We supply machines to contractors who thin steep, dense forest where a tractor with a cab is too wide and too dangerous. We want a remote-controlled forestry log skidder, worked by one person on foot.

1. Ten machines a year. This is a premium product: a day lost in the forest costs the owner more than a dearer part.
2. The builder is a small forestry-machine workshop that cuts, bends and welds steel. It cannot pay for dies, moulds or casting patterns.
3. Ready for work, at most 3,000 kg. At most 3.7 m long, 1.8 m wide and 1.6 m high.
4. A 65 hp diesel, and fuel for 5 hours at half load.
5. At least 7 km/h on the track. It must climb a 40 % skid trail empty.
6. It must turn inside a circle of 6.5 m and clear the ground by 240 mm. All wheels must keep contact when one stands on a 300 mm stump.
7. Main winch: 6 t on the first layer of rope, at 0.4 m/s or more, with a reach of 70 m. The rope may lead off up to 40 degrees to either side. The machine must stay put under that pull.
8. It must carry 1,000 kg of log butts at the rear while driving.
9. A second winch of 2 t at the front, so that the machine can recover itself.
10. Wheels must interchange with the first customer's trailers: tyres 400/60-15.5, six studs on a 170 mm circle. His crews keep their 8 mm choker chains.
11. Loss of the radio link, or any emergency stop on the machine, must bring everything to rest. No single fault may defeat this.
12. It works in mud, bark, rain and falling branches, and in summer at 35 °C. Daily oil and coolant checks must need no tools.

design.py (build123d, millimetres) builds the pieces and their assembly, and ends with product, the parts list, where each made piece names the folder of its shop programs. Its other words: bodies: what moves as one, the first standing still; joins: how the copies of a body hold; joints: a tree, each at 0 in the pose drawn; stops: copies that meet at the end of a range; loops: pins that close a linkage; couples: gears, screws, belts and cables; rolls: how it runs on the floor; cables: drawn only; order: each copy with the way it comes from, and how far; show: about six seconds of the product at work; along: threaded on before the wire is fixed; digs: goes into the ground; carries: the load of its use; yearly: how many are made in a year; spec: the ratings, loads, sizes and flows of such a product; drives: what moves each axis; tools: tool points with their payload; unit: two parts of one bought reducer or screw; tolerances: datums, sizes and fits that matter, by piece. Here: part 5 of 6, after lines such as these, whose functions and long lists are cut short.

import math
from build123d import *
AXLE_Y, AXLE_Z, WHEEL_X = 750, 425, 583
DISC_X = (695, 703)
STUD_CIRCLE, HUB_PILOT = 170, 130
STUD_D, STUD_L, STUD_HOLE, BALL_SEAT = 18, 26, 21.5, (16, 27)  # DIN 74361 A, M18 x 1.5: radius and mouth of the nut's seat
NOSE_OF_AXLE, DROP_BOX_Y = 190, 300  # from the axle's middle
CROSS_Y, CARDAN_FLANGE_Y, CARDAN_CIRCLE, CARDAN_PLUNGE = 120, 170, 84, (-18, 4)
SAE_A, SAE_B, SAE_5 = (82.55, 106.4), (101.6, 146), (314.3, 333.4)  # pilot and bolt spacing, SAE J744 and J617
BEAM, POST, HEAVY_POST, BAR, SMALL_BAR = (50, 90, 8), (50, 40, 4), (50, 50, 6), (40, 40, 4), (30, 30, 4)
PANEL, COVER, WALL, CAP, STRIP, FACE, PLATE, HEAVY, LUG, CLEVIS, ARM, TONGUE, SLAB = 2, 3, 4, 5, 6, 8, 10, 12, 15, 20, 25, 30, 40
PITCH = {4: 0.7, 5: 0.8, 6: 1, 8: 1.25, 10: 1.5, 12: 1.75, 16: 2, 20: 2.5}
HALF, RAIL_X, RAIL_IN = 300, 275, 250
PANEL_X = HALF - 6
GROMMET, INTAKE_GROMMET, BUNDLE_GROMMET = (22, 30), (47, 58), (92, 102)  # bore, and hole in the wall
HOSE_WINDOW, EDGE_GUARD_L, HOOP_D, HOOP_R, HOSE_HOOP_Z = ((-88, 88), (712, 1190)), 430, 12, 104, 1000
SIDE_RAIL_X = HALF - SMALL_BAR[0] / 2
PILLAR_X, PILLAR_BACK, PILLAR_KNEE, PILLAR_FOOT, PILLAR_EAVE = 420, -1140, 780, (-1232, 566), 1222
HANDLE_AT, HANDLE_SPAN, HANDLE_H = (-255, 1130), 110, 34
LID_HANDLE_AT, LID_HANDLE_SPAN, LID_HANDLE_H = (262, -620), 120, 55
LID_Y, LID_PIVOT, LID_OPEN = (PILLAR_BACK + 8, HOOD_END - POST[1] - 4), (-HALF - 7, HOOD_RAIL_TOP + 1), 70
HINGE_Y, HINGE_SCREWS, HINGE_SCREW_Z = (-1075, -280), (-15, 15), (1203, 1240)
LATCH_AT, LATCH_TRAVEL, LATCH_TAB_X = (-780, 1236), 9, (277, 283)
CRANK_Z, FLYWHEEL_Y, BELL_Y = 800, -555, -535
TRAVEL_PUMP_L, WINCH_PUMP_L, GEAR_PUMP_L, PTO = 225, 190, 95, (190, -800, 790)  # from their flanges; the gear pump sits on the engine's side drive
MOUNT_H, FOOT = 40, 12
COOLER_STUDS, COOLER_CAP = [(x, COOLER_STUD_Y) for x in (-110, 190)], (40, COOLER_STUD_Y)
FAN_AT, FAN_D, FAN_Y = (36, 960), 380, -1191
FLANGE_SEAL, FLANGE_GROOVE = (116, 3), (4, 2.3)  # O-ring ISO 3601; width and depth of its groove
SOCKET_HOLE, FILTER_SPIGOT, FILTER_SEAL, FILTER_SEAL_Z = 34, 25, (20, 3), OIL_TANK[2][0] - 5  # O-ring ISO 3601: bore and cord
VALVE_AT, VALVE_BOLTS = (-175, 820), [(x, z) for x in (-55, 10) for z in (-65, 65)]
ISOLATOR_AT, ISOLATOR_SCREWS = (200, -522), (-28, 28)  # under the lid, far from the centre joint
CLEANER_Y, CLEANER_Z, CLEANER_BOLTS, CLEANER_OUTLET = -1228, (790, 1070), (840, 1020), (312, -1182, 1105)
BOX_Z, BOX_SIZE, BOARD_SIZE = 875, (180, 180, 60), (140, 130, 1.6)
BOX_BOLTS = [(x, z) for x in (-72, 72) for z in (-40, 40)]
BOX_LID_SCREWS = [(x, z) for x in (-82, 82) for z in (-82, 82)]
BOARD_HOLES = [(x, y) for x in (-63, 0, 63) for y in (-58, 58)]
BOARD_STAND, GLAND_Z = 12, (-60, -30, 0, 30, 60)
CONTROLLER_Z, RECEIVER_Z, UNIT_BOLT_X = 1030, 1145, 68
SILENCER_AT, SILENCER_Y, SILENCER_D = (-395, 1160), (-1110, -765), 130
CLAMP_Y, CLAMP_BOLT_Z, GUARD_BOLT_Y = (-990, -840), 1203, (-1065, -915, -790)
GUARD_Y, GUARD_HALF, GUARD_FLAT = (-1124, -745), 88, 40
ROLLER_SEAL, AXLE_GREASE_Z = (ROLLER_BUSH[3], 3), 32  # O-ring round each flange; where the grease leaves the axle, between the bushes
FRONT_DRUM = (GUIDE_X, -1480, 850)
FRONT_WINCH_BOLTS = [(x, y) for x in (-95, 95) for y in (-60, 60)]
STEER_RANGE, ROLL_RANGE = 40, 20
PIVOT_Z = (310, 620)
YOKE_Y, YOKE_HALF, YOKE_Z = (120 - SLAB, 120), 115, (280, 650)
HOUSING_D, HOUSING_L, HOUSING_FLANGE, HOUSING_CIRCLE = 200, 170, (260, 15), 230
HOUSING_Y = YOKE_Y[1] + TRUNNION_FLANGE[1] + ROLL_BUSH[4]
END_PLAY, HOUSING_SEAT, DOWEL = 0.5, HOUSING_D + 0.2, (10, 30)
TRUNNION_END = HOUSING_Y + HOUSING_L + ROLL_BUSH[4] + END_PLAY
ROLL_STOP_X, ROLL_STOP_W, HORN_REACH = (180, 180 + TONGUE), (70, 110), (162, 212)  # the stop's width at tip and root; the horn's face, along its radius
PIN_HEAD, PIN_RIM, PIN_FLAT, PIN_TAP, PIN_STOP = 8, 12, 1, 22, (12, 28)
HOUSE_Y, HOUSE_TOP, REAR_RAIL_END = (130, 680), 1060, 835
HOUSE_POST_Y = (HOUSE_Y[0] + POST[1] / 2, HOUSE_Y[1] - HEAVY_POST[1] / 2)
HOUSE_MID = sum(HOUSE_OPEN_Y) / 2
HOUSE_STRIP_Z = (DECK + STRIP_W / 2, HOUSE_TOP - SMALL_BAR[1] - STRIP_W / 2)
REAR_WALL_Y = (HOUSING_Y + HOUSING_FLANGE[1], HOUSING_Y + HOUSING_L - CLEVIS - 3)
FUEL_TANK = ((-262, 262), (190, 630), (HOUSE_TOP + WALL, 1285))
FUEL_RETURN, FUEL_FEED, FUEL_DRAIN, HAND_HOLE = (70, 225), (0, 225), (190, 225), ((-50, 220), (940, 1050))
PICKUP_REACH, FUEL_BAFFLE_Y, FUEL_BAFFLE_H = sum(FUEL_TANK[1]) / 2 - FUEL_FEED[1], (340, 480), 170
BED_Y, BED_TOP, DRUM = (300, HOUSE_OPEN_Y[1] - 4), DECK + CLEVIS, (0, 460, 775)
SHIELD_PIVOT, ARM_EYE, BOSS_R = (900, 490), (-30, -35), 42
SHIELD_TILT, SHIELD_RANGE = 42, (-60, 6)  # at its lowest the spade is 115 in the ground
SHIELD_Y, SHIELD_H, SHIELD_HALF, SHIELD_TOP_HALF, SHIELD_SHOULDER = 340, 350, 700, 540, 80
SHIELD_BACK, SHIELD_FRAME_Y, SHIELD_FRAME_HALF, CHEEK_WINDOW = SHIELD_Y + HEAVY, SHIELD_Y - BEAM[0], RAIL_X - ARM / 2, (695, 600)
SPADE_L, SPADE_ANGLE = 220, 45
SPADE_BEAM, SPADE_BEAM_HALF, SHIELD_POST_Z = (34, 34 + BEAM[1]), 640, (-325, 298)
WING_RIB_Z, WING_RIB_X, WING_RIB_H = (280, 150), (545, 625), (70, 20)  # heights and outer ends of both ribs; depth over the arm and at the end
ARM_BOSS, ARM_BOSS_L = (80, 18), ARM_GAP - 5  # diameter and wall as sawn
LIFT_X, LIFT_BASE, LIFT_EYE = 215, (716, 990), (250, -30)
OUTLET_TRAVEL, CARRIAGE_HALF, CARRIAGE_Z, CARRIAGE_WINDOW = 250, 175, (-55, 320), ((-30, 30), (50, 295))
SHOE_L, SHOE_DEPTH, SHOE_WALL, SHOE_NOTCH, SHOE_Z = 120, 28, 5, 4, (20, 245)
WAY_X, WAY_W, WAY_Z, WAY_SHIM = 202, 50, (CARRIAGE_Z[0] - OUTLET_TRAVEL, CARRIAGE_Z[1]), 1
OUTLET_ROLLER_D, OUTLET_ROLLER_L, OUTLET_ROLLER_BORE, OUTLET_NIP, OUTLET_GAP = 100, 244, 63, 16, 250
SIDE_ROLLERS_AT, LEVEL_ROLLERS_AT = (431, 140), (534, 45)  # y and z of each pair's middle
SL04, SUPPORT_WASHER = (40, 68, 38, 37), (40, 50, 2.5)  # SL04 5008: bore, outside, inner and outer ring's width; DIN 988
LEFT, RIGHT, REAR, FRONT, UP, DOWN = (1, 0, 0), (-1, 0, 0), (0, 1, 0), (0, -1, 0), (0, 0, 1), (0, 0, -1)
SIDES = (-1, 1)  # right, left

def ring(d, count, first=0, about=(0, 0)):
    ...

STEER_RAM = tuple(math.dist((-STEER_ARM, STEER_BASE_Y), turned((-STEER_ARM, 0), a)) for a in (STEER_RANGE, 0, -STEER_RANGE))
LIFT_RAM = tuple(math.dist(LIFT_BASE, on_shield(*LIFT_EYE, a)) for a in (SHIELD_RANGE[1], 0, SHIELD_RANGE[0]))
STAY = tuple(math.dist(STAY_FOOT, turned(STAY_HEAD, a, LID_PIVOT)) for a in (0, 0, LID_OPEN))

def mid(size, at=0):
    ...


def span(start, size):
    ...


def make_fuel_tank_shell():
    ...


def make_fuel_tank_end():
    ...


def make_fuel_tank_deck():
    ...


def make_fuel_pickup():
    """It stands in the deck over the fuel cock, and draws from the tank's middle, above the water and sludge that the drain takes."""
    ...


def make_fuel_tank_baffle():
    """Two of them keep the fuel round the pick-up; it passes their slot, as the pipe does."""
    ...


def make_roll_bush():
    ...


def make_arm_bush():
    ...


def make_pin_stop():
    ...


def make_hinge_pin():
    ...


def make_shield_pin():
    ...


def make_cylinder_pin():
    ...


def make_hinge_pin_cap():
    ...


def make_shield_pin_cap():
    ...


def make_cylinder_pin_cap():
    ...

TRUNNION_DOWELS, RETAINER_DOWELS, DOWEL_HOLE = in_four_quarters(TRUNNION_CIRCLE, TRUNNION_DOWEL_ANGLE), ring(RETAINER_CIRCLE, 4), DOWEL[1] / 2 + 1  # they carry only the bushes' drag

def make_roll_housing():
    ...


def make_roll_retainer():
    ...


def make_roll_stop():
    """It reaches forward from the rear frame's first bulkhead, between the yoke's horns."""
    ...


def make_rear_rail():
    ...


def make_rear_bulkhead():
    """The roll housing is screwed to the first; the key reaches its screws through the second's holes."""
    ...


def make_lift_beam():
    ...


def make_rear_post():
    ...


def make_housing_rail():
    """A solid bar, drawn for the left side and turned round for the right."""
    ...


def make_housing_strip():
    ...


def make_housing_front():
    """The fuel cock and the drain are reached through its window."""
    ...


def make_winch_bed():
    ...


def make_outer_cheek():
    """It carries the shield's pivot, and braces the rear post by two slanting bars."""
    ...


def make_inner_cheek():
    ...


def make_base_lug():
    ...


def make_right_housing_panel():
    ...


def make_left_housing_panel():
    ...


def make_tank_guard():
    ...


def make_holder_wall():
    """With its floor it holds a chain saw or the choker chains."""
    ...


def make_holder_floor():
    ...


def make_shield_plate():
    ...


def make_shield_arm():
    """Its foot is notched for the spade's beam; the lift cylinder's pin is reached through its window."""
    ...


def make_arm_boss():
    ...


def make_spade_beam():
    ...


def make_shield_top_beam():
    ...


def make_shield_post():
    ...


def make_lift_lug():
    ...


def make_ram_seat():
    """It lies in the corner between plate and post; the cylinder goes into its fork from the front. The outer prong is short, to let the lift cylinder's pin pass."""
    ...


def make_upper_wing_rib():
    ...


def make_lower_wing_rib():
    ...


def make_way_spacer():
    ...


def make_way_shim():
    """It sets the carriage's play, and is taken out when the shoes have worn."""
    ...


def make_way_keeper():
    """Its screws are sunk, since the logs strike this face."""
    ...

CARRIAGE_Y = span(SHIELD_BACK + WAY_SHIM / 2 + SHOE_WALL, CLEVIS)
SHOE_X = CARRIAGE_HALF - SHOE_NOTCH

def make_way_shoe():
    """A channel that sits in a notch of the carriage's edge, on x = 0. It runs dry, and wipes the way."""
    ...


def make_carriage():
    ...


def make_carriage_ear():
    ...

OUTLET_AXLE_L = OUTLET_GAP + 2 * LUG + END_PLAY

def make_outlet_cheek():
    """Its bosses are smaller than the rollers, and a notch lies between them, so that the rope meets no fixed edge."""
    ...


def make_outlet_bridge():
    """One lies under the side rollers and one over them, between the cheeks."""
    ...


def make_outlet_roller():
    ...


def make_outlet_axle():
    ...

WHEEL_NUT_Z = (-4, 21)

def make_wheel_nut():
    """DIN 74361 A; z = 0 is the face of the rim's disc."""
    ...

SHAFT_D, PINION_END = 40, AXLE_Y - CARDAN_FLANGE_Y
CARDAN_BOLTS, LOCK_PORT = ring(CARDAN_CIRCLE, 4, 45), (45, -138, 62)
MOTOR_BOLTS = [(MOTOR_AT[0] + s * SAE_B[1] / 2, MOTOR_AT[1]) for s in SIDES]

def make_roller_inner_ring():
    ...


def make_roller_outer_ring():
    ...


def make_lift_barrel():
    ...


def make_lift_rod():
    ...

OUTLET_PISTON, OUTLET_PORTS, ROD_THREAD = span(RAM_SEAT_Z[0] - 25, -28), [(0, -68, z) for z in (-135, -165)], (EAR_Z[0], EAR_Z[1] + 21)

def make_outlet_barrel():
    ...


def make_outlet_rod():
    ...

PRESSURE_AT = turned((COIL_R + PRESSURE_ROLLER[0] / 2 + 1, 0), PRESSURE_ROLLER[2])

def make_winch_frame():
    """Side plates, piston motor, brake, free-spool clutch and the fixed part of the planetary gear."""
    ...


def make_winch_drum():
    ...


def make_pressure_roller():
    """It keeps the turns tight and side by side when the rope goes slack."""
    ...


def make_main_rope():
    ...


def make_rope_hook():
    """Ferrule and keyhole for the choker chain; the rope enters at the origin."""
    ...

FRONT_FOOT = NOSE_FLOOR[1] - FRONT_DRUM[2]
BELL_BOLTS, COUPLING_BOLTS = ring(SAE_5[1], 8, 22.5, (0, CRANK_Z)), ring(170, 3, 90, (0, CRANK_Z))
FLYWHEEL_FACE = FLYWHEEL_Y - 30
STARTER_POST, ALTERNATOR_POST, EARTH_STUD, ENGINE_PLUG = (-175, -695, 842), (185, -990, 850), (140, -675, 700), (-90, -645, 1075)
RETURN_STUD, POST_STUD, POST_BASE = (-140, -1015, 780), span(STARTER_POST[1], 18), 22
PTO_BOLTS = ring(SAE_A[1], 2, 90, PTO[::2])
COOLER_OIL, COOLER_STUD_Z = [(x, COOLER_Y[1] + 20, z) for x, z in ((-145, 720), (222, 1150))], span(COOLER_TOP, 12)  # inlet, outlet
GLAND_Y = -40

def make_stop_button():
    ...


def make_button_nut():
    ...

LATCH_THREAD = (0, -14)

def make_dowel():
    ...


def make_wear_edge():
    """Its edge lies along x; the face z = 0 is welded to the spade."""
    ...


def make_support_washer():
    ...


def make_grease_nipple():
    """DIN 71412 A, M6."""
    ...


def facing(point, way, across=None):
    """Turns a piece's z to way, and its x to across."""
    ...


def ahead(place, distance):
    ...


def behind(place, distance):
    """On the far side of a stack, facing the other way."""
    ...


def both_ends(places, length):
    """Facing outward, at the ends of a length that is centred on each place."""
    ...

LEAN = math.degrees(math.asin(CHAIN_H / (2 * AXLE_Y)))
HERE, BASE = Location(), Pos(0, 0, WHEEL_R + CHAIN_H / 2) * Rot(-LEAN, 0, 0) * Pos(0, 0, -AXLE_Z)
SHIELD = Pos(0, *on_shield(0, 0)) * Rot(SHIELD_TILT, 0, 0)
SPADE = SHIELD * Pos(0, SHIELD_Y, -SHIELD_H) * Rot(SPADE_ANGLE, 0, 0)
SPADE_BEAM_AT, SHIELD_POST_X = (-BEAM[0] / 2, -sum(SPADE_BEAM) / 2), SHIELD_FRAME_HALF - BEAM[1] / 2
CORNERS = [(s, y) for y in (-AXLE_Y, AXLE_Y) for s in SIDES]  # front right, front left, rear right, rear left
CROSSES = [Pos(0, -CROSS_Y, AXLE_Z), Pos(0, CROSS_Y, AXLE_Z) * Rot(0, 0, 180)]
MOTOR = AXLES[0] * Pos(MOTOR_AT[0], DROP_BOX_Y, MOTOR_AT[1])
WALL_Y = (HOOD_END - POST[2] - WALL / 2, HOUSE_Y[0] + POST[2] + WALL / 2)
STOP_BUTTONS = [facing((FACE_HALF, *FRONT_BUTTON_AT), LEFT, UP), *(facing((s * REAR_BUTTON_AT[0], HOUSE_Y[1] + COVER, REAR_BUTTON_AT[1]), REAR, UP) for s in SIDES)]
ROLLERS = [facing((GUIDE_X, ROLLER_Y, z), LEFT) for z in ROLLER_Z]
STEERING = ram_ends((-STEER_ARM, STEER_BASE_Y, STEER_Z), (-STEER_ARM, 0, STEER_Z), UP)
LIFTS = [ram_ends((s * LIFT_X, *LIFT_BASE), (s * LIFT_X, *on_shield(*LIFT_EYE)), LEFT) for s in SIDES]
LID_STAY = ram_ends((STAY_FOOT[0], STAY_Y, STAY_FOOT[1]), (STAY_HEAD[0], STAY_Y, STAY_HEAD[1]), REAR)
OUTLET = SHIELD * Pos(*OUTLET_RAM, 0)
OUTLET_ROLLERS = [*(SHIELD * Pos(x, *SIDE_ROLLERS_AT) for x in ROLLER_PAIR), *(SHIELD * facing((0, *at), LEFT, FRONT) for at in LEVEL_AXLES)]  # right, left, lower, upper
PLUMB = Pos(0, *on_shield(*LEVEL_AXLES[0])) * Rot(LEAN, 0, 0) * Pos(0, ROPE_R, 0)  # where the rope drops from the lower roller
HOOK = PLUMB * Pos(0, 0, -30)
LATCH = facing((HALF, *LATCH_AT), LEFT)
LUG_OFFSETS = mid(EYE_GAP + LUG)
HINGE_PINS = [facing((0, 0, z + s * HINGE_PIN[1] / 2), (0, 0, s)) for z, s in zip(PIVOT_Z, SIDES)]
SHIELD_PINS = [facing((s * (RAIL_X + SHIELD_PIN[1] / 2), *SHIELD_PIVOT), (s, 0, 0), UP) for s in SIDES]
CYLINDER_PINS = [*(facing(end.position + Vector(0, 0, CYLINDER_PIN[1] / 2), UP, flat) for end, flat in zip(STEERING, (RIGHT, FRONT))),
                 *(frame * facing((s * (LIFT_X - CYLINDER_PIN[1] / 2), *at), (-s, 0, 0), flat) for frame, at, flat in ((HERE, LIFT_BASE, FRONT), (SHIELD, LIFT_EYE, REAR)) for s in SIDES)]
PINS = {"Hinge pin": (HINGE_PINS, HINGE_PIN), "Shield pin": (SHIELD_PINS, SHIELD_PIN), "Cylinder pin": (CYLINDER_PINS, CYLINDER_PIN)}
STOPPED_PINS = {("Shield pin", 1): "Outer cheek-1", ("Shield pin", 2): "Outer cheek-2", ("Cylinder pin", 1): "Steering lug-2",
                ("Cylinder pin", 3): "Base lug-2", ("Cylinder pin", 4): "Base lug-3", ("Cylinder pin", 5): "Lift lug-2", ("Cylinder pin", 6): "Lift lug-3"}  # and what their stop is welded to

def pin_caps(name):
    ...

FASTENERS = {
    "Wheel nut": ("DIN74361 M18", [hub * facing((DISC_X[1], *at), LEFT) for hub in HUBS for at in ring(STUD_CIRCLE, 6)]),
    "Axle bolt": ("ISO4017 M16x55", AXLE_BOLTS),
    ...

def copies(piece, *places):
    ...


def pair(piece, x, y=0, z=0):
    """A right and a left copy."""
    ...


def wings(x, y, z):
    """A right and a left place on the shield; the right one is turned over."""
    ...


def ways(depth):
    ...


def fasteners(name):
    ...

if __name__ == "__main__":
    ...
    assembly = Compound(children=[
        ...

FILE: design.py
        BASE * facing((0, HOUSING_Y, AXLE_Z), REAR, LEFT) * make_roll_housing(),  # Roll housing-1
        *copies(make_roll_bush(), facing((0, HOUSING_Y, AXLE_Z), REAR), facing((0, HOUSING_Y + HOUSING_L, AXLE_Z), FRONT)),  # Roll bush
        BASE * Pos(0, TRUNNION_END, AXLE_Z) * make_roll_retainer(),  # Roll retainer-1
        *copies(make_dowel(), *(facing((x, y - DOWEL[1] / 2, AXLE_Z + z), REAR) for y, places in ((YOKE_Y[1], TRUNNION_DOWELS), (TRUNNION_END, RETAINER_DOWELS)) for x, z in places)),  # Dowel
        *pair(make_roll_stop(), sum(ROLL_STOP_X) / 2, 0, AXLE_Z),  # Roll stop
        *copies(make_hinge_pin(), *HINGE_PINS),  # Hinge pin
        *copies(make_shield_pin(), *SHIELD_PINS),  # Shield pin
        *copies(make_cylinder_pin(), *CYLINDER_PINS),  # Cylinder pin
        *copies(make_hinge_pin_cap(), *pin_caps("Hinge pin")),  # Hinge pin cap
        *copies(make_shield_pin_cap(), *pin_caps("Shield pin"), *both_ends(OUTLET_ROLLERS, OUTLET_AXLE_L)),  # Shield pin cap
        *copies(make_cylinder_pin_cap(), *pin_caps("Cylinder pin")),  # Cylinder pin cap
        *copies(make_pin_stop(), *(PINS[name][0][k - 1] * Pos(PINS[name][1][0] / 2 + PIN_FLAT + 0.5, 0, 0) for name, k in STOPPED_PINS)),  # Pin stop
        *copies(make_grease_nipple(), *(ahead(at, PIN_HEAD) for places, _ in PINS.values() for at in places), Pos(0, HOUSING_Y + HOUSING_L / 2, AXLE_Z + HOUSING_D / 2)),  # Grease nipple

        *pair(make_rear_rail(), RAIL_X),  # Rear rail
        *copies(make_rear_bulkhead(), *(Pos(0, y, AXLE_Z) for y in REAR_WALL_Y)),  # Rear bulkhead
        *pair(make_rear_post(), RAIL_X, HOUSE_POST_Y[1]),  # Rear post
        BASE * Pos(0, HOUSE_POST_Y[1], LIFT_BASE[1]) * make_lift_beam(),  # Lift beam-1
        *copies(make_housing_rail(), *(Pos(s * SIDE_RAIL_X, HOUSE_MID, 0) * Rot(0, 0, 90 - 90 * s) for s in SIDES)),  # Housing rail
        *copies(make_housing_strip(), *(Pos(s * (PANEL_X - STRIP / 2), 0, z) for z in HOUSE_STRIP_Z for s in SIDES)),  # Housing strip
        BASE * Pos(0, WALL_Y[1], 0) * make_housing_front(),  # Housing front-1
        BASE * make_winch_bed(),  # Winch bed-1
        *pair(make_outer_cheek(), HALF + HEAVY / 2),  # Outer cheek
        *pair(make_inner_cheek(), RAIL_IN - HEAVY / 2),  # Inner cheek
        *copies(make_base_lug(), *(facing((s * LIFT_X + x, *LIFT_BASE), LEFT, REAR) for s in SIDES for x in LUG_OFFSETS)),  # Base lug
        BASE * Pos(-PANEL_X - PANEL / 2, 0, 0) * make_right_housing_panel(),  # Right housing panel-1
        BASE * Pos(PANEL_X + PANEL / 2, 0, 0) * make_left_housing_panel(),  # Left housing panel-1
        *copies(make_stop_button(), *STOP_BUTTONS),  # Stop button
        *copies(make_button_nut(), *(behind(at, COVER) for at in STOP_BUTTONS)),  # Button nut
        BASE * make_fuel_tank_shell(),  # Fuel tank shell-1
        *copies(make_fuel_tank_end(), *(Pos(0, y - s * COVER / 2, 0) for s, y in zip(SIDES, FUEL_TANK[1]))),  # Fuel tank end
        BASE * make_fuel_tank_deck(),  # Fuel tank deck-1
        *copies(make_fuel_tank_baffle(), *(Pos(0, y, FUEL_TANK[2][0]) for y in FUEL_BAFFLE_Y)),  # Fuel tank baffle
        BASE * Pos(*FUEL_FEED, HOUSE_TOP) * make_fuel_pickup(),  # Fuel pickup-1
        BASE * make_tank_guard(),  # Tank guard-1
        BASE * make_holder_floor(),  # Holder floor-1
        BASE * make_holder_wall(),  # Holder wall-1
        BASE * Pos(DRUM) * make_winch_frame(),  # Winch frame-1
        BASE * Pos(DRUM) * make_winch_drum(),  # Winch drum-1
        BASE * Pos(DRUM) * Pos(0, *PRESSURE_AT) * make_pressure_roller(),  # Pressure roller-1
        BASE * Pos(DRUM) * make_main_rope(),  # Main rope-1
        BASE * HOOK * make_rope_hook(),  # Rope hook-1

        BASE * SHIELD * make_shield_plate(),  # Shield plate-1
        *copies(make_shield_arm(), *(SHIELD * Pos(s * RAIL_X, 0, 0) for s in SIDES)),  # Shield arm
        *copies(make_arm_boss(), *(facing((s * RAIL_X, *SHIELD_PIVOT), LEFT) for s in SIDES)),  # Arm boss
        *copies(make_arm_bush(), *(facing((s * RAIL_X - way * ARM_BOSS_L / 2, *SHIELD_PIVOT), (way, 0, 0)) for s in SIDES for way in (1, -1))),  # Arm bush
        BASE * SPADE * Pos(0, *SPADE_BEAM_AT) * make_spade_beam(),  # Spade beam-1
        BASE * SPADE * facing((0, 0, -SPADE_L), FRONT, LEFT) * make_wear_edge(),  # Wear edge-1
        *copies(make_shield_post(), *(SHIELD * Pos(s * SHIELD_POST_X, SHIELD_Y - BEAM[0] / 2, 0) * Rot(0, 0, 90) for s in SIDES)),  # Shield post
        BASE * SHIELD * Pos(0, SHIELD_Y - HEAVY_POST[0] / 2, SHIELD_POST_Z[1] + HEAVY_POST[1] / 2) * make_shield_top_beam(),  # Shield top beam-1
        *copies(make_lift_lug(), *(SHIELD * facing((s * LIFT_X + x, *LIFT_EYE), LEFT, FRONT) for s in SIDES for x in LUG_OFFSETS)),  # Lift lug
        *copies(make_lift_barrel(), *(ram[0] for ram in LIFTS)),  # Lift barrel
        *copies(make_lift_rod(), *(ram[1] for ram in LIFTS)),  # Lift rod
        BASE * SHIELD * make_ram_seat(),  # Ram seat-1

        *copies(make_upper_wing_rib(), *wings(0, SHIELD_BACK, WING_RIB_Z[0])),  # Upper wing rib
        *copies(make_lower_wing_rib(), *wings(0, SHIELD_BACK, WING_RIB_Z[1])),  # Lower wing rib
        *copies(make_way_spacer(), *ways(TONGUE / 2)),  # Way spacer
        *copies(make_way_shim(), *ways(TONGUE + WAY_SHIM / 2)),  # Way shim
        *copies(make_way_keeper(), *ways(TONGUE + WAY_SHIM + HEAVY / 2)),  # Way keeper
        *copies(make_way_shoe(), *(at for z in SHOE_Z for at in wings(SHOE_X, sum(CARRIAGE_Y) / 2, z))),  # Way shoe
        BASE * OUTLET * make_outlet_barrel(),  # Outlet barrel-1
        BASE * OUTLET * make_outlet_rod(),  # Outlet rod-1
        BASE * SHIELD * make_carriage(),  # Carriage-1
        BASE * SHIELD * make_carriage_ear(),  # Carriage ear-1
        *copies(make_outlet_cheek(), *(SHIELD * Pos(x, 0, 0) for x in mid(OUTLET_GAP + LUG))),  # Outlet cheek
        *copies(make_outlet_bridge(), *(SHIELD * Pos(0, 0, z) for z in mid(OUTLET_GAP + LUG, SIDE_ROLLERS_AT[1]))),  # Outlet bridge
        *copies(make_outlet_roller(), *OUTLET_ROLLERS),  # Outlet roller
        *copies(make_outlet_axle(), *OUTLET_ROLLERS),  # Outlet axle
        *copies(make_roller_outer_ring(), *both_ends(OUTLET_ROLLERS, OUTLET_ROLLER_L - SL04[2])),  # Roller outer ring
        *copies(make_roller_inner_ring(), *both_ends(OUTLET_ROLLERS, OUTLET_ROLLER_L - SL04[2])),  # Roller inner ring
        *copies(make_support_washer(), *both_ends(OUTLET_ROLLERS, OUTLET_ROLLER_L)),  # Support washer

        *copies(make_wheel_nut(), *FASTENERS["Wheel nut"][1]),  # Wheel nut
        *fasteners("Axle bolt"),  # Axle bolt
        *fasteners("Axle nut"),  # Axle nut
        *fasteners("Cardan screw"),  # Cardan screw
        *fasteners("Pump screw"),  # Pump screw
        *fasteners("Gear pump screw"),  # Gear pump screw
        *fasteners("Bell screw"),  # Bell screw
        *fasteners("Coupling screw"),  # Coupling screw
        *fasteners("Mount bolt"),  # Mount bolt
        *fasteners("Mount nut"),  # Mount nut
        *fasteners("Pin screw"),  # Pin screw
        *fasteners("Trunnion screw"),  # Trunnion screw
        *fasteners("Housing screw"),  # Housing screw
        *fasteners("Retainer screw"),  # Retainer screw
        *fasteners("Belly bolt"),  # Belly bolt
        *fasteners("Skid bolt"),  # Skid bolt
        *fasteners("Strap screw"),  # Strap screw
        *fasteners("Earth screw"),  # Earth screw
        *fasteners("Starter nut"),  # Starter nut
        *fasteners("Valve screw"),  # Valve screw
        *fasteners("Isolator screw"),  # Isolator screw
        *fasteners("Unit screw"),  # Unit screw
        *fasteners("Board screw"),  # Board screw
        *fasteners("Box screw"),  # Box screw
        *fasteners("Antenna nut"),  # Antenna nut
        *fasteners("Tank screw"),  # Tank screw
        *fasteners("Filter screw"),  # Filter screw
        *fasteners("Cowl screw"),  # Cowl screw
        *fasteners("Clamp bolt"),  # Clamp bolt
        *fasteners("Heat guard screw"),  # Heat guard screw
        *fasteners("Hinge screw"),  # Hinge screw
        *fasteners("Lid screw"),  # Lid screw
        *fasteners("Lid nut"),  # Lid nut
        *fasteners("Latch nut"),  # Latch nut
        *fasteners("Pillar screw"),  # Pillar screw
        *fasteners("Pillar rear screw"),  # Pillar rear screw
        *fasteners("Pillar nut"),  # Pillar nut
        *fasteners("Grille screw"),  # Grille screw
        *fasteners("Side screw"),  # Side screw
        *fasteners("Handle screw"),  # Handle screw
        *fasteners("Lid handle screw"),  # Lid handle screw
        *fasteners("Nose bolt"),  # Nose bolt
        *fasteners("Nose nut"),  # Nose nut
        *fasteners("Nose panel screw"),  # Nose panel screw
        *fasteners("Nose cover screw"),  # Nose cover screw
        *fasteners("Ramp screw"),  # Ramp screw
        *fasteners("Roller screw"),  # Roller screw
        *fasteners("Front winch bolt"),  # Front winch bolt
        *fasteners("Winch bolt"),  # Winch bolt
        *fasteners("Winch nut"),  # Winch nut
        *fasteners("Housing panel screw"),  # Housing panel screw
        *fasteners("Tank guard screw"),  # Tank guard screw
        *fasteners("Way screw"),  # Way screw
        *fasteners("Shoe screw"),  # Shoe screw
        *fasteners("Outlet axle screw"),  # Outlet axle screw
        *fasteners("Ram screw"),  # Ram screw
        *fasteners("Rod nut"),  # Rod nut
    ])


# ---------------------------------------------------------------- The product
S355, S235, ALLOY, C45, BRONZE, ALUMINIUM = "structural steel S355", "mild steel S235", "alloy steel 42CrMo4", "steel C45", "phosphor bronze", "aluminium 5052-H32"
GREY, YELLOW, DARK, BLACK = "#5b6471 paint", "#ddb722 paint", "#383c43 paint", "#1c1d20 paint"

MADE = [
    (S355, GREY, "Bumper, Front rail, Beam cap, Tower beam, Lift beam, Keel, Front bulkhead, Tower gusset, Clevis plate, Axle pad, Engine bearer, Steering anchor, Mount post, Steering lug, "
                 "Battery tray, Battery stop, Front post, Post sleeve, Top bar, Hoop post, Hoop bar, Bar cap, Right hood rail, Left hood rail, Hood strip, Grille strip, Grille tab, Pillar strip, Pillar tab, Panel tab, Hood back, Stay foot, Latch tab, "
                 "Nose post, Nose top bar, Nose cap, Nose cross bar, Nose side bar, Nose lug, Nose floor, Nose web, Nose face, Guide sill, Guide cheek, Guide ramp, Ramp strip, Ramp lip, "
                 "Yoke plate, Lower tongue, Upper tongue, Roll housing, Roll retainer, Roll stop, Rear rail, Rear bulkhead, Rear post, Housing rail, Housing strip, "
                 "Housing front, Winch bed, Outer cheek, Inner cheek, Base lug, Pin stop, Skid plate, Belly plate, Belly rib"),
    (S355, DARK, "Shield plate, Shield arm, Arm boss, Spade beam, Shield post, Shield top beam, Upper wing rib, Lower wing rib, Lift lug, Ram seat, Way spacer, Way keeper, Carriage, Carriage ear, Outlet cheek, Outlet bridge"),
    (S355, "zinc steel", "Hinge pin cap, Shield pin cap, Cylinder pin cap"),
    (S235, GREY, "Right pillar back, Left pillar back, Right pillar wall, Left pillar wall, Cooler wall, Hose hoop, Right pillar, Left pillar, Cowl, Oil tank shell, Oil tank end, Oil tank deck, Filter ring, Fuel tank shell, Fuel tank end, Fuel tank deck, Cover grip"),
    (S235, YELLOW, "Right side panel, Left side panel, Upper grille, Lid, Stay lug, Right nose panel, Left nose panel, Nose cover, Right housing panel, Left housing panel"),
    (S235, DARK, "Lower grille, Battery strap"),
    (S235, BLACK, "Tail pipe"),
    (S235, "steel", "Oil tank baffle, Fuel tank baffle, Fuel pickup"),
    ("stainless steel 304", "#7d808c paint", "Heat guard"),
    ("stainless steel 304", "stainless steel", "Heat baffle, Way shim"),
    (ALUMINIUM, "aluminium", "Tank guard, Holder floor, Holder wall"),
    (ALLOY, "blackened steel", "Trunnion, Hinge pin, Shield pin, Cylinder pin, Roller axle, Outlet axle"),
    (C45, GREY, "Guide roller"),
    (C45, "blackened steel", "Outlet roller"),
    (BRONZE, "bronze", "Roller bush, Roll bush, Steering bush, Arm bush"),
    ("acetal (POM)", "black plastic", "Way shoe"),
    ("FR4", "green", "Stop board"),
]


def threads(d, axis, along, centres=((0, 0),), male=False, pitch=None):
    point = {"X": lambda a, u, v: [a, u, v], "Y": lambda a, u, v: [u, a, v], "Z": lambda a, u, v: [u, v, a]}[axis]
    return [{"male": male, "d": d, "pitch": pitch or PITCH[d], "from": point(along[0], *at), "to": point(along[1], *at)} for at in centres]


def bought(name, finish, material, kg, *tapped):
    return {"bought": name, "finish": finish, "material": material, "grams": round(kg * 1000), **({"threads": [t for group in tapped for t in group]} if tapped else {})}


WHEEL = "wheel with tractor tyre 400/60-15.5 on rim 13.00 x 15.5, six ball seats on 170"
AXLE = "planetary axle 15:1 with differential lock, the front one with a 2:1 drop gearbox and spring brake"
CARDAN, TRAVEL_MOTOR = "sliding cardan shaft 1500 Nm, flanges 100", "axial piston motor 60 cm3 350 bar, SAE B, with speed pickup"
MAIN_WINCH = "hydraulic winch 60 kN with piston motor, planetary gearbox 40:1, spring brake, free-spool clutch and pressure roller"
FRONT_WINCH = "hydraulic winch 20 kN with orbital motor, planetary gearbox, spring brake, and counterbalance valve 235 bar with shuttle for the brake"
STEERING_CYLINDER, LIFT_CYLINDER, OUTLET_CYLINDER = (f"hydraulic cylinder {size} x {travel:.0f}, 280 bar, with load-holding valve"
                                                     for size, travel in (("63/35", STEER_RAM[2] - STEER_RAM[0]), ("63/35", LIFT_RAM[2] - LIFT_RAM[0]), ("70/35", OUTLET_TRAVEL)))
BEARING, ROLLER_BEARING = "spherical plain bearing GE 50 ES-2RS", "sealed cylindrical roller bearing SL04 5008 PP, 40 x 68 x 38"
COOLER, HINGE, GAS_SPRING = "radiator and oil cooler with 3 bar bypass, and fan 380 on a hydraulic motor 8 cm3, 1.6 kW, with thermostatic bypass", "hinge 50 x 58", "gas spring 8/18, 400 N"
LID_LATCH = "index plunger M12, pin 6, with its spring"
STEEL, IRON, CAST = "steel", "cast iron", "aluminium"

BOUGHT = {
    "Front tyre": bought(WHEEL, "#4a4d54 rubber", "rubber NR", 55),
    "Rear tyre": bought(WHEEL, "#4a4d54 rubber", "rubber NR", 55),
    "Rim": bought(WHEEL, YELLOW, STEEL, 28),
    "Tyre chain": bought("studded net tyre chain 7 mm for 400/60-15.5", "zinc steel", STEEL, 19),
    "Axle housing": bought(AXLE, BLACK, IRON, 140),
    "Hub": bought(AXLE, BLACK, STEEL, 17, threads(STUD_D, "X", (DISC_X[0], DISC_X[1] + STUD_L), ring(STUD_CIRCLE, 6), True, 1.5)),
    "Wheel nut": bought("wheel nut with ball collar DIN 74361 A, M18 x 1.5, class 10", "zinc steel", STEEL, 0.05, threads(STUD_D, "Z", WHEEL_NUT_Z, pitch=1.5)),
    "Pinion shaft": bought(AXLE, STEEL, STEEL, 8, threads(10, "Y", (PINION_END, PINION_END - 12), CARDAN_BOLTS)),
    "Pinion tube": bought(AXLE, BLACK, IRON, 13),
    "Drop box": bought(AXLE, BLACK, IRON, 48, threads(12, "Y", (DROP_BOX_Y, DROP_BOX_Y - 22), MOTOR_BOLTS)),
    "Drop gear": bought(AXLE, STEEL, STEEL, 11),
    "Drop pinion": bought(AXLE, STEEL, STEEL, 3),
    "Travel motor": bought(TRAVEL_MOTOR, BLACK, IRON, 17),
    "Motor rotor": bought(TRAVEL_MOTOR, STEEL, STEEL, 4),
    "Flange yoke": bought(CARDAN, BLACK, STEEL, 0.9),
    "Cardan cross": bought(CARDAN, STEEL, STEEL, 0.4),
    "Cardan sleeve": bought(CARDAN, BLACK, STEEL, 1.6),
    "Cardan spline": bought(CARDAN, BLACK, STEEL, 1.3),
    "Bearing outer ring": bought(BEARING, STEEL, "bearing steel 100Cr6", 0.3),
    "Bearing inner ring": bought(BEARING, STEEL, "bearing steel 100Cr6", 0.26),
    "Roller outer ring": bought(ROLLER_BEARING, STEEL, "bearing steel 100Cr6", 0.27),
    "Roller inner ring": bought(ROLLER_BEARING, STEEL, "bearing steel 100Cr6", 0.3),
    "Support washer": bought("support washer DIN 988 40 x 50 x 2.5", STEEL, "spring steel", 0.014),
    "Axle washer": bought("large washer ISO 7093 M8", "zinc steel", STEEL, 0.006),
    "Lock pin": bought("ball lock pin 20 x 80, 400 kN in double shear", "#b3261c paint", STEEL, 0.35),
    "Steering barrel": bought(STEERING_CYLINDER, BLACK, STEEL, 7),
    "Steering rod": bought(STEERING_CYLINDER, "chrome", STEEL, 5),
    "Lift barrel": bought(LIFT_CYLINDER, BLACK, STEEL, 7),
    "Lift rod": bought(LIFT_CYLINDER, "chrome", STEEL, 4.6),
    "Outlet barrel": bought(OUTLET_CYLINDER, BLACK, STEEL, 4.8),
    "Outlet rod": bought(OUTLET_CYLINDER, "chrome", STEEL, 3.4, threads(20, "Z", ROD_THREAD, male=True)),
    "Winch frame": bought(MAIN_WINCH, DARK, STEEL, 120),
    "Winch drum": bought(MAIN_WINCH, DARK, STEEL, 27),
    "Pressure roller": bought(MAIN_WINCH, "zinc steel", STEEL, 3),
    "Main rope": bought("compacted forestry steel wire rope 11 mm x 80 m, 6 x 26 with steel core, grade 1960, breaking force 120 kN", STEEL, STEEL, 48),
    "Rope hook": bought("keyhole hook for 8 mm choker chain on a pressed ferrule, working load 60 kN, breaking force 150 kN", "#b3261c paint", STEEL, 0.45),
    "Wear edge": bought("single-bevel cutting edge 90 x 12, 450 HB, cut to 1400", DARK, "wear steel 450 HB", 10.7),
    "Front winch frame": bought(FRONT_WINCH, BLACK, STEEL, 28, threads(10, "Z", span(FRONT_FOOT, 16), FRONT_WINCH_BOLTS)),
    "Front drum": bought(FRONT_WINCH, BLACK, STEEL, 7),
    "Front rope": bought("compacted steel wire rope 8 mm x 40 m, grade 1960, breaking force 60 kN", STEEL, STEEL, 12),
    "Engine": bought("turbo diesel engine 2.6 l, 48 kW at 2500 rpm, with air and charge pipes, starter, alternator 12 V 60 A, glow relay, speed actuator, fuel filter, water separator and side drive SAE A", "#4a5a78 paint", IRON, 272,
                     threads(10, "Y", (FLYWHEEL_Y, FLYWHEEL_Y - 20), BELL_BOLTS), threads(8, "Y", (FLYWHEEL_FACE, FLYWHEEL_FACE - 18), COUPLING_BOLTS),
                     threads(10, "Y", POST_STUD, [STARTER_POST[::2]], True), threads(10, "Y", (PTO[1], PTO[1] - 20), PTO_BOLTS)),
    "Coupling": bought("flexible flywheel coupling 300 Nm, splined hub 22", "black plastic", STEEL, 3.5),
    "Bell housing": bought("flat bell housing SAE 5 to SAE B", CAST, CAST, 5, threads(12, "Y", (BELL_Y, FLYWHEEL_Y), ring(SAE_B[1], 2, 0, (0, CRANK_Z)))),
    "Travel pump": bought("closed-loop piston pump 45 cm3 350 bar, SAE B with through drive, 12 V proportional control, with charge pump 14 cm3 25 bar, filter and charge pressure sensor 40 bar", BLACK, IRON, 24,
                          threads(12, "Y", (TRAVEL_PUMP_L, TRAVEL_PUMP_L - 20), ring(SAE_B[1], 2, 90))),
    "Winch pump": bought("closed-loop piston pump 28 cm3, relief valves set to 280 bar, SAE B, 12 V proportional control, for outside charge oil, with pressure sensor 400 bar on the hauling side", BLACK, IRON, 20),
    "Gear pump": bought("gear pump 11 cm3 250 bar, SAE A, rear inlet", CAST, CAST, 3),
    "Rubber mount": bought("rubber mount 60 x 40, M10, with tear-off lock", "black rubber", STEEL, 0.3, threads(10, "Z", (0, 14)), threads(10, "Z", (MOUNT_H, MOUNT_H + 26), male=True)),
    "Cooler": bought(COOLER, BLACK, CAST, 26, threads(10, "Z", COOLER_STUD_Z, COOLER_STUDS, True)),
    "Cooler seal": bought("self-adhesive foam strip 15 x 12, 2 m", "black rubber", "foam EPDM", 0.05),
    "Fan": bought(COOLER, "black plastic", "PA6-GF30", 0.6),
    "Air cleaner": bought("dry air cleaner 5 inch with cyclone, dust valve and steel bands", "black plastic", "PP", 1.8, threads(6, "Y", (PILLAR_BACK - WALL, PILLAR_BACK - WALL - 12), [(PILLAR_X, z) for z in CLEANER_BOLTS])),
    "Silencer": bought("exhaust silencer 130 x 340 with inlet bellows, socket 46 and band clamps", BLACK, S235, 4.5, threads(6, "X", span(SILENCER_AT[0] - GUARD_HALF + PANEL, 12), [(y, SILENCER_AT[1]) for y in GUARD_BOLT_Y])),
    "Exhaust clamp": bought("exhaust band clamp 50 x 22 with its bolt", "stainless steel", "stainless steel 304", 0.09),
    "Rain cap": bought("exhaust rain cap 50 with clamp band", "zinc steel", STEEL, 0.2),
    "Filler cap": bought("weld-in filler neck 48 with breather cap, dipstick and strainer", "blackened steel", STEEL, 0.25),
    "Tank port": bought("weld coupling G 3/4, short", STEEL, S235, 0.06),
    "Leak port": bought("weld coupling G 3/8, short", STEEL, S235, 0.04),
    "Stand pipe": bought("weld-in suction pipe DN 25 with hose tail", STEEL, S235, 0.14),
    "Drain cock": bought("weld-on ball valve DN 15 with hose tail and cap", STEEL, STEEL, 0.2),
    "Fuel cock": bought("weld-on ball valve DN 15 for diesel", STEEL, STEEL, 0.2),
    "Fuel check valve": bought("weld-on non-return valve DN 15 for diesel, opening at 0.1 bar, FKM seat", STEEL, STEEL, 0.15),
    "Filter socket": bought("weld-in elbow socket 25 of the return filter, G 1/2", STEEL, S235, 0.35),
    "Filter seal": {"bought": "ORING {}x{}".format(*FILTER_SEAL)},
    "Flange seal": {"bought": "ORING {}x{}".format(*FLANGE_SEAL)},
    "Return filter": bought("tank-top return filter 60 l/min, 10 um, with bypass and four-bolt flange", "blackened steel", STEEL, 1.6),
    "Battery pad": bought("self-adhesive rubber strip 36 x 200 x 4", "black rubber", "rubber EPDM", 0.035),
    "Battery fuse": bought("battery terminal clamp with cover and bolt-down fuse 80 A", "#b3261c plastic", "brass CW617N", 0.16),
    "Starter fuses": bought("double terminal fuse holder for an M10 stud, fuses 15 A and 50 A", "#b3261c plastic", "copper", 0.12),
    "Front valve block": bought("valve block for steering and front winch: two proportional sections 12 V 1.5 A with relief 180 bar; on/off valves 12 V 0.7 A for the unloader, and on a separate 25 bar gallery for parking brake and lock",
                                "zinc steel", STEEL, 17, threads(8, "Y", (0, -16), VALVE_BOLTS)),
    "Rear valve block": bought("valve block for shield and rope outlet: two proportional sections 12 V 1.5 A; on/off valves 12 V 0.7 A on a separate 25 bar gallery for winch brake, clutch and lock",
                               "zinc steel", STEEL, 14, threads(8, "Y", (0, -16), VALVE_BOLTS)),
    "Battery": bought("starter battery 12 V 90 Ah, case D31", "black plastic", "PP", 22),
    "Isolator": bought("battery isolator switch 12 V 250 A, brass inserts", "#b3261c plastic", "PA6", 0.25, threads(6, "Y", (0, -12), [(0, z) for z in ISOLATOR_SCREWS])),
    "Control box": bought("die-cast enclosure 180 x 180 x 64, IP66", CAST, CAST, 0.8, threads(6, "Y", (0, -9), BOX_BOLTS), threads(4, "Y", span(-BOX_SIZE[2], 12), BOX_LID_SCREWS), threads(4, "Y", span(-COVER - BOARD_STAND, 10), BOARD_HOLES),
                          threads(16, "X", (BOX_SIZE[0] / 2, BOX_SIZE[0] / 2 - 4), [(GLAND_Y, z) for z in GLAND_Z], pitch=1.5)),
    "Control box lid": bought("lid of the die-cast enclosure, with gasket", CAST, CAST, 0.35),
    "Gland": {"bought": "GLAND M16"},
    "Controller": bought("mobile machine controller 12 V, CAN, 24 outputs of 3 A, IP67", CAST, CAST, 0.9, threads(6, "Y", (0, -12), [(s * UNIT_BOLT_X, 0) for s in SIDES])),
    "Receiver": bought("radio control receiver 12 V 5 W, CAN, two safety outputs with contact monitoring and restart lock, IP67, brass inserts", "#d8741c plastic", "PA6-GF30", 0.7, threads(6, "Y", (0, -12), [(s * UNIT_BOLT_X, 0) for s in SIDES])),
    "Antenna": bought("low-profile antenna 433 MHz", "black plastic", "ASA", 0.06, threads(6, "Z", (0, -16), male=True)),
    "Stop button": bought("emergency stop button 22 mm, two opening contacts 12 V 3 A", "#c0281e plastic", "PA6", 0.06, threads(22, "Z", (0, -14), male=True, pitch=1)),
    "Button nut": bought("fixing nut M22 x 1 of the stop button", "black plastic", "PA6", 0.005, threads(22, "Z", (0, 7), pitch=1)),
    **{name: bought("rubber grommet {} in a {} hole, for 4 mm sheet".format(*size), "black rubber", "rubber NBR", kg)
       for name, size, kg in (("Grommet", GROMMET, 0.006), ("Intake grommet", INTAKE_GROMMET, 0.015), ("Bundle grommet", BUNDLE_GROMMET, 0.025))},
    "Edge guard": bought(f"clip-on grommet strip for 4 mm sheet, {EDGE_GUARD_L} long", "black rubber", "rubber EPDM", 0.035),
    "Handle": bought("bow handle 110, brass inserts M6", "black plastic", "PA6-GF30", 0.05, threads(6, "Z", (0, 12), [(0, y) for y in mid(HANDLE_SPAN)])),
    "Lid handle": bought("bow handle 120, brass inserts M6", "black plastic", "PA6-GF30", 0.07, threads(6, "Z", (0, 12), [(0, y) for y in mid(LID_HANDLE_SPAN)])),
    "Hinge frame leaf": bought(HINGE, BLACK, "zinc", 0.06),
    "Hinge lid leaf": bought(HINGE, BLACK, "zinc", 0.05),
    "Lid buffer": bought("rubber buffer 20 x 34, M6", "black rubber", "rubber NR", 0.02, threads(6, "Z", (0, -8), male=True)),
    "Stay tube": bought(GAS_SPRING, BLACK, STEEL, 0.15),
    "Stay rod": bought(GAS_SPRING, "chrome", STEEL, 0.12),
    "Stay screw": bought("shoulder screw ISO 7379 10 x 20, M8", "blackened steel", STEEL, 0.027, threads(8, "Z", (0, -13), male=True)),
    "Latch body": bought(LID_LATCH, "blackened steel", STEEL, 0.015, threads(12, "Z", LATCH_THREAD, male=True)),
    "Latch bolt": bought(LID_LATCH, "black plastic", STEEL, 0.02),
    "Dowel": {"bought": f"ISO2338 {DOWEL[0]}x{DOWEL[1]}"},
    "Roller seal": {"bought": "ORING {}x{}".format(*ROLLER_SEAL)},
    "Grease screw": bought("hollow screw M8 x 16 with grease nipple DIN 71412", "zinc steel", STEEL, 0.011, threads(8, "Z", (0, -16), male=True)),
    "Grease nipple": bought("grease nipple DIN 71412 A M6", "zinc steel", STEEL, 0.003, threads(6, "Z", (0, -5.5), male=True)),
}


def of(name, *numbers):
    """Copies by number; without numbers, the first, or all of a fastener."""
    return [f"{name}-{k}" for k in numbers or range(1, len(FASTENERS[name][1]) + 1 if name in FASTENERS else 2)]


def run(name, first, last):
    return of(name, *range(first, last + 1))


def ones(names):
    return [f"{name}-1" for name in names.split(", ")]


def twos(names):
    return [f"{name}-{k}" for name in names.split(", ") for k in (1, 2)]


PIN_COPIES = [(name, k + 1) for name, (places, _) in PINS.items() for k in range(len(places))]


def pin_set(name, k):
    """A pin with its cap, screw and grease nipple."""
    n = PIN_COPIES.index((name, k)) + 1
    return [f"{name}-{k}", f"{name} cap-{k}", f"Pin screw-{n}", f"Grease nipple-{n}"]


HOUSING_NIPPLE = f"Grease nipple-{len(PIN_COPIES) + 1}"


TREADS = [*([f"Front tyre-{k}", f"Tyre chain-{k}"] for k in (1, 2)), *([f"Rear tyre-{k}"] for k in (1, 2))]
WHEELS = ["front right wheel", "front left wheel", "rear right wheel", "rear left wheel"]
OUTLET_ROLLER_NAMES = [f"{place} outlet roller" for place in ("right", "left", "lower", "upper")]
BODIES = {
    "front frame": ["Bumper-1"],
    **{name: [f"Hub-{k}", f"Rim-{k}", *TREADS[k - 1], *run("Wheel nut", 6 * k - 5, 6 * k)] for k, name in enumerate(WHEELS, 1)},
    "front pinion": [*ones("Pinion shaft, Drop gear, Flange yoke"), *run("Cardan screw", 1, 4)],
    "motor rotor": ones("Motor rotor, Drop pinion"),
    "front cross": ["Cardan cross-1"],
    "cardan sleeve": ["Cardan sleeve-1"],
    "cardan spline": ["Cardan spline-1"],
    "rear cross": ["Cardan cross-2"],
    "rear pinion": ["Pinion shaft-2", "Flange yoke-2", *run("Cardan screw", 5, 8)],
    "yoke": [*ones("Yoke plate, Lower tongue, Upper tongue, Steering bush, Trunnion, Roll retainer, Lock pin"), *twos("Bearing outer ring"), *run("Dowel", 1, 8), *of("Trunnion screw"), *of("Retainer screw")],
    "steering barrel": ["Steering barrel-1"],
    "steering rod": ["Steering rod-1", *pin_set("Cylinder pin", 2)],
    "rear frame": [*twos("Rear rail, Rear bulkhead, Rear post, Pin stop, Housing rail, Outer cheek, Inner cheek, Roll bush, Roll stop, Fuel tank end, Fuel tank baffle"), *run("Beam cap", 5, 8), *run("Housing strip", 1, 4), *run("Base lug", 1, 4), *run("Belly rib", 4, 6),
                   *ones("Housing front, Winch bed, Roll housing, Right housing panel, Left housing panel, Fuel cock, Fuel tank shell, Fuel tank deck, "
                         "Tank guard, Holder floor, Holder wall, Winch frame, Pinion tube, Lift beam, Rear valve block, Bundle grommet, Fuel pickup, Fuel check valve"),
                   *(f"{name}-2" for name in ("Hoop bar", "Belly plate", "Axle housing", "Filler cap", "Drain cock")), *of("Keel", 3, 4), *of("Axle pad", 3, 4), *of("Hoop post", 3, 4),
                   *of("Bar cap", 5, 6), *of("Stop button", 2, 3), *of("Button nut", 2, 3), HOUSING_NIPPLE, *run("Axle bolt", 9, 16), *run("Axle nut", 9, 16), *run("Belly bolt", 7, 12), *run("Valve screw", 5, 8),
                   *of("Pin stop", 4, 5), *run("Tank screw", 5, 10), *(c for name in ("Housing screw", "Winch bolt", "Winch nut", "Housing panel screw", "Tank guard screw") for c in of(name)),
                   *pin_set("Shield pin", 1), *pin_set("Shield pin", 2), *pin_set("Cylinder pin", 3), *pin_set("Cylinder pin", 4)],
    "main drum": ones("Winch drum, Main rope"),
    "pressure roller": ["Pressure roller-1"],
    "shield": [*ones("Shield plate, Spade beam, Shield top beam, Wear edge, Ram seat, Outlet barrel"), *twos("Shield arm, Arm boss, Shield post, Upper wing rib, Lower wing rib, Way spacer, Way shim, Way keeper"), *run("Arm bush", 1, 4), *run("Lift lug", 1, 4),
               *run("Beam cap", 9, 12), *of("Pin stop", 6, 7), *of("Way screw"), *of("Ram screw"), *pin_set("Cylinder pin", 5), *pin_set("Cylinder pin", 6)],
    **{f"{side} lift {part}": [f"Lift {part}-{k}"] for k, side in ((1, "right"), (2, "left")) for part in ("barrel", "rod")},
    "carriage": [*ones("Carriage, Carriage ear, Outlet rod, Rod nut"), *twos("Outlet cheek, Outlet bridge"), *run("Way shoe", 1, 4), *run("Outlet axle", 1, 4), *run("Roller inner ring", 1, 8), *run("Support washer", 1, 8),
                 *run("Shield pin cap", 3, 10), *of("Outlet axle screw"), *of("Shoe screw")],
    **{name: [f"Outlet roller-{k}", *of("Roller outer ring", 2 * k - 1, 2 * k)] for k, name in enumerate(OUTLET_ROLLER_NAMES, 1)},
    "hook": ["Rope hook-1"],
    "front drum": ones("Front drum, Front rope"),
    "lower roller": ["Guide roller-1", *of("Roller bush", 1, 2), *of("Roller seal", 1, 2)],
    "upper roller": ["Guide roller-2", *of("Roller bush", 3, 4), *of("Roller seal", 3, 4)],
    "fan": ["Fan-1"],
    "lid": [*ones("Lid, Stay lug, Lid handle, Latch nut, Latch body"), *twos("Hinge lid leaf"), *of("Lid handle screw"), *of("Lid screw"), *of("Lid nut"), "Stay screw-2"],
    "latch": ["Latch bolt-1"],
    "stay tube": ["Stay tube-1"],
    "stay rod": ["Stay rod-1"],
}

# MAG fillet welds (TIG on the aluminium holder), each piece with those that it is welded to
WELDS = {
    "Bumper-1": [*twos("Front rail, Beam cap, Front post"), *ones("Grille tab, Right pillar back, Left pillar back")],
    **{f"Front rail-{k}": [f"Beam cap-{k + 2}", f"Keel-{k}", f"Axle pad-{k}", *of("Engine bearer", k, k + 2), f"Hoop post-{k}", f"Hood strip-{k}", *ones(more)] for k, more in ((1, "Steering anchor"), (2, "Mount post, Battery tray"))},
    "Front bulkhead-1": ["Tower beam-1", *twos("Keel, Tower gusset"), *run("Clevis plate", 1, 4)],
    "Tower beam-1": twos("Tower gusset, Keel"),
    "Battery tray-1": twos("Battery stop"),
    "Steering anchor-1": [*twos("Steering lug"), "Engine bearer-5"],
    "Mount post-1": ["Engine bearer-6"],
    "Top bar-1": twos("Front post, Bar cap, Pillar strip"),
    "Hoop bar-1": [*twos("Hoop post"), *of("Bar cap", 3, 4)],
    **{f"{side} hood rail-1": [f"Front post-{k}", f"Hoop post-{k}", f"Hood strip-{k + 2}", f"{side} pillar back-1"] for k, side in ((1, "Right"), (2, "Left"))},
    **{f"Front post-{k}": [f"Grille strip-{k}", *of("Post sleeve", 2 * k - 1, 2 * k), "Cooler wall-1"] for k in (1, 2)},
    **{f"Post sleeve-{k}": [f"Nose nut-{k}"] for k in (1, 2, 3, 4)},
    **{f"{side} pillar back-1": [*of("Pillar nut", k, k + 1), f"{side} pillar wall-1"] for k, side in ((1, "Right"), (3, "Left"))},
    **{f"Pillar tab-{k}": [f"Pillar strip-{k}"] for k in (1, 2)},
    "Panel tab-1": ["Right pillar back-1"],
    "Cooler wall-1": ones("Top bar, Bumper, Right pillar wall"),
    "Left pillar wall-1": ["Left hood rail-1"],
    "Hood back-1": [*twos("Hoop post"), *ones("Stay foot, Hose hoop")],
    **{f"Belly plate-{k}": run("Belly rib", 3 * k - 2, 3 * k) for k in (1, 2)},
    "Latch tab-1": ["Left hood rail-1"],
    "Lid-1": ones("Stay lug, Latch nut"),
    **{f"Pin stop-{k}": [base] for k, base in enumerate(STOPPED_PINS.values(), 1)},
    "Tail pipe-1": ["Silencer-1"],
    "Heat guard-1": ["Heat baffle-1"],
    **{f"Nose post-{k}": [f"Nose top bar-{(k + 1) // 2}", f"Nose cross bar-{(k + 1) // 2}", f"Nose side bar-{2 - k % 2}", *(of("Nose lug", 2 * k - 5, 2 * k - 4) if k > 2 else ["Nose face-1"])] for k in (1, 2, 3, 4)},
    **{f"Nose top bar-{k}": of("Nose cap", 2 * k - 1, 2 * k) for k in (1, 2)},
    **{f"Nose web-{k}": [f"Nose side bar-{k}", *of("Nose post", k, k + 2)] for k in (1, 2)},
    "Nose floor-1": twos("Nose cross bar, Nose side bar"),
    "Nose face-1": ["Guide sill-1", *twos("Guide cheek")],
    **{f"Guide cheek-{k}": ones("Guide sill, Guide ramp") for k in (1, 2)},
    "Guide ramp-1": ["Ramp lip-1"],
    "Nose cover-1": ["Cover grip-1"],
    "Oil tank shell-1": [*twos("Oil tank end, Stand pipe"), *ones("Oil tank baffle, Tank port, Leak port, Drain cock, Filter socket")],
    "Oil tank baffle-1": twos("Oil tank end"),
    "Oil tank deck-1": ["Oil tank shell-1", *twos("Oil tank end"), *ones("Filler cap, Filter ring")],
    "Fuel tank shell-1": [*twos("Fuel tank end, Fuel tank baffle"), "Filler cap-2"],
    "Fuel tank deck-1": [*ones("Fuel tank shell, Fuel pickup, Fuel check valve, Fuel cock"), *twos("Fuel tank end, Fuel tank baffle"), "Drain cock-2"],
    "Yoke plate-1": ones("Lower tongue, Upper tongue"),
    **{f"Rear rail-{k}": [*of("Beam cap", k + 4, k + 6), f"Keel-{k + 2}", f"Axle pad-{k + 2}", f"Hoop post-{k + 2}", f"Rear post-{k}", f"Outer cheek-{k}", f"Inner cheek-{k}", f"Housing strip-{k}", "Winch bed-1"] for k in (1, 2)},
    "Rear bulkhead-1": [*of("Keel", 3, 4), *twos("Roll stop")],
    "Rear bulkhead-2": of("Keel", 3, 4),
    "Hoop bar-2": [*of("Hoop post", 3, 4), *of("Bar cap", 5, 6)],
    "Housing front-1": of("Hoop post", 3, 4),
    **{f"Housing rail-{k}": [f"Hoop post-{k + 2}", f"Rear post-{k}", f"Housing strip-{k + 2}"] for k in (1, 2)},
    **{f"Rear post-{k}": [f"Outer cheek-{k}"] for k in (1, 2)},
    "Lift beam-1": [*twos("Rear post"), *run("Base lug", 1, 4)],
    "Holder floor-1": ["Holder wall-1"],
    "Shield plate-1": [*ones("Spade beam, Shield top beam, Wear edge, Ram seat"), *twos("Shield arm, Shield post, Way spacer, Upper wing rib, Lower wing rib")],
    **{f"Way spacer-{k}": [f"Upper wing rib-{k}", f"Lower wing rib-{k}"] for k in (1, 2)},
    **{f"Shield arm-{k}": [*ones("Spade beam, Shield top beam"), f"Shield post-{k}", f"Arm boss-{k}"] for k in (1, 2)},
    **{f"Shield post-{k}": ["Shield top beam-1", f"Beam cap-{k + 10}", *of("Lift lug", 2 * k - 1, 2 * k)] for k in (1, 2)},
    "Ram seat-1": ["Shield post-2"],
    "Spade beam-1": of("Beam cap", 9, 10),
    "Carriage-1": ["Carriage ear-1", *twos("Outlet cheek, Outlet bridge")],
    **{f"Outlet cheek-{k}": twos("Outlet bridge") for k in (1, 2)},
}
PRESSED = [("Bearing outer ring-1", "Lower tongue-1"), ("Bearing outer ring-2", "Upper tongue-1"), ("Steering bush-1", "Upper tongue-1"),
           *((f"Roller outer ring-{k}", f"Outlet roller-{(k + 1) // 2}") for k in range(1, 9)), *((dowel, "Trunnion-1") for dowel in run("Dowel", 1, 8)),
           *((f"Roll bush-{k}", "Roll housing-1") for k in (1, 2)), *((f"{bush}-{k}", f"{seat}-{(k + 1) // 2}") for bush, seat in (("Arm bush", "Arm boss"), ("Roller bush", "Guide roller")) for k in (1, 2, 3, 4)),
           ("Motor rotor-1", "Drop pinion-1")]


def xyz(v):
    return [round(c, 6) for c in v]


def spot(v):
    """Where a point of the frame's datum lies over the floor."""
    return xyz((BASE * Pos(Vector(v))).position)


def heading(way):
    """How a direction of the frame's datum lies over the floor."""
    return xyz(Vector(way).rotate(Axis.X, -LEAN))


def way_of(place, way=UP):
    return xyz((place * Pos(way)).position - place.position)


def hinge(name, on, at, axis, moves=None, **more):
    return {"name": name, "type": "hinge", "on": on, "moves": moves or name, "at": spot(at), "axis": heading(axis), **more}


def slide(name, on, place, travel, moves=None, **more):
    return {"name": name, "type": "slide", "on": on, "moves": moves or name, "at": spot(place.position), "axis": heading(way_of(place)), "range": list(travel), **more}


def stroke(lengths):
    return lengths[0] - lengths[1], lengths[2] - lengths[1]

JOINTS = [
    hinge("front pinion", "front frame", CROSSES[0].position, REAR, after={"frame roll": 0}),
    hinge("motor rotor", "front frame", MOTOR.position, REAR),
    hinge("steering", "front frame", (0, 0, PIVOT_Z[1]), UP, "yoke", range=[-STEER_RANGE, STEER_RANGE]),
    hinge("frame roll", "yoke", (0, HOUSING_Y + HOUSING_L / 2, AXLE_Z), REAR, "rear frame", range=[-ROLL_RANGE, ROLL_RANGE]),
    hinge("rear pinion", "rear frame", CROSSES[1].position, REAR),
    *(hinge(name, "front frame" if y < 0 else "rear frame", (s * WHEEL_X, y, AXLE_Z), LEFT) for name, (s, y) in zip(WHEELS, CORNERS)),
    hinge("front cross", "front pinion", CROSSES[0].position, LEFT),
    hinge("cardan sleeve", "front cross", CROSSES[0].position, UP),
    slide("cardan spline", "cardan sleeve", facing((0, 0, AXLE_Z), REAR), CARDAN_PLUNGE),
    hinge("rear cross", "cardan spline", CROSSES[1].position, UP),
    hinge("steering barrel", "front frame", STEERING[0].position, UP),
    slide("steering rod", "steering barrel", STEERING[1], stroke(STEER_RAM)),
    hinge("main winch", "rear frame", DRUM, LEFT, "main drum"),
    hinge("pressure roller", "rear frame", Vector(DRUM) + (0, *PRESSURE_AT), LEFT),
    hinge("front winch", "front frame", FRONT_DRUM, LEFT, "front drum"),
    hinge("shield", "rear frame", (0, *SHIELD_PIVOT), LEFT, range=list(SHIELD_RANGE)),
    *(joint for side, ram in zip(("right", "left"), LIFTS) for joint in (hinge(f"{side} lift barrel", "rear frame", ram[0].position, LEFT), slide(f"{side} lift rod", f"{side} lift barrel", ram[1], stroke(LIFT_RAM)))),
    slide("rope outlet", "shield", OUTLET, (-OUTLET_TRAVEL, 0), "carriage"),
    *(hinge(name, "carriage", at.position, way_of(at)) for name, at in zip(OUTLET_ROLLER_NAMES, OUTLET_ROLLERS)),
    {"name": "rope", "type": "cord", "on": "carriage", "moves": "hook", "at": spot(PLUMB.position), "axis": DOWN, "range": [0, 160], "after": {"shield": SHIELD_RANGE[0]}},
    *(hinge(name, "front frame", at.position, LEFT) for name, at in zip(("lower roller", "upper roller"), ROLLERS)),
    hinge("fan", "front frame", (FAN_AT[0], FAN_Y, FAN_AT[1]), REAR),
    hinge("lid", "front frame", (LID_PIVOT[0], HINGE_Y[1], LID_PIVOT[1]), FRONT, range=[0, LID_OPEN], holds_by=["Stay tube-1", "Stay rod-1"], after={"latch": LATCH_TRAVEL}),
    slide("latch", "lid", LATCH, (0, LATCH_TRAVEL), holds_by=["Latch body-1", "Latch bolt-1"]),
    hinge("stay tube", "front frame", LID_STAY[0].position, REAR),
    slide("stay rod", "stay tube", LID_STAY[1], stroke(STAY)),
]


def put(names, way=None, travel=150, path=None, **more):
    moves = {"from": heading(way), "travel": travel} if way else {"path": [heading(move) for move in path]} if path else {}
    return {"put": [names] if isinstance(names, str) else names, **moves, **more}
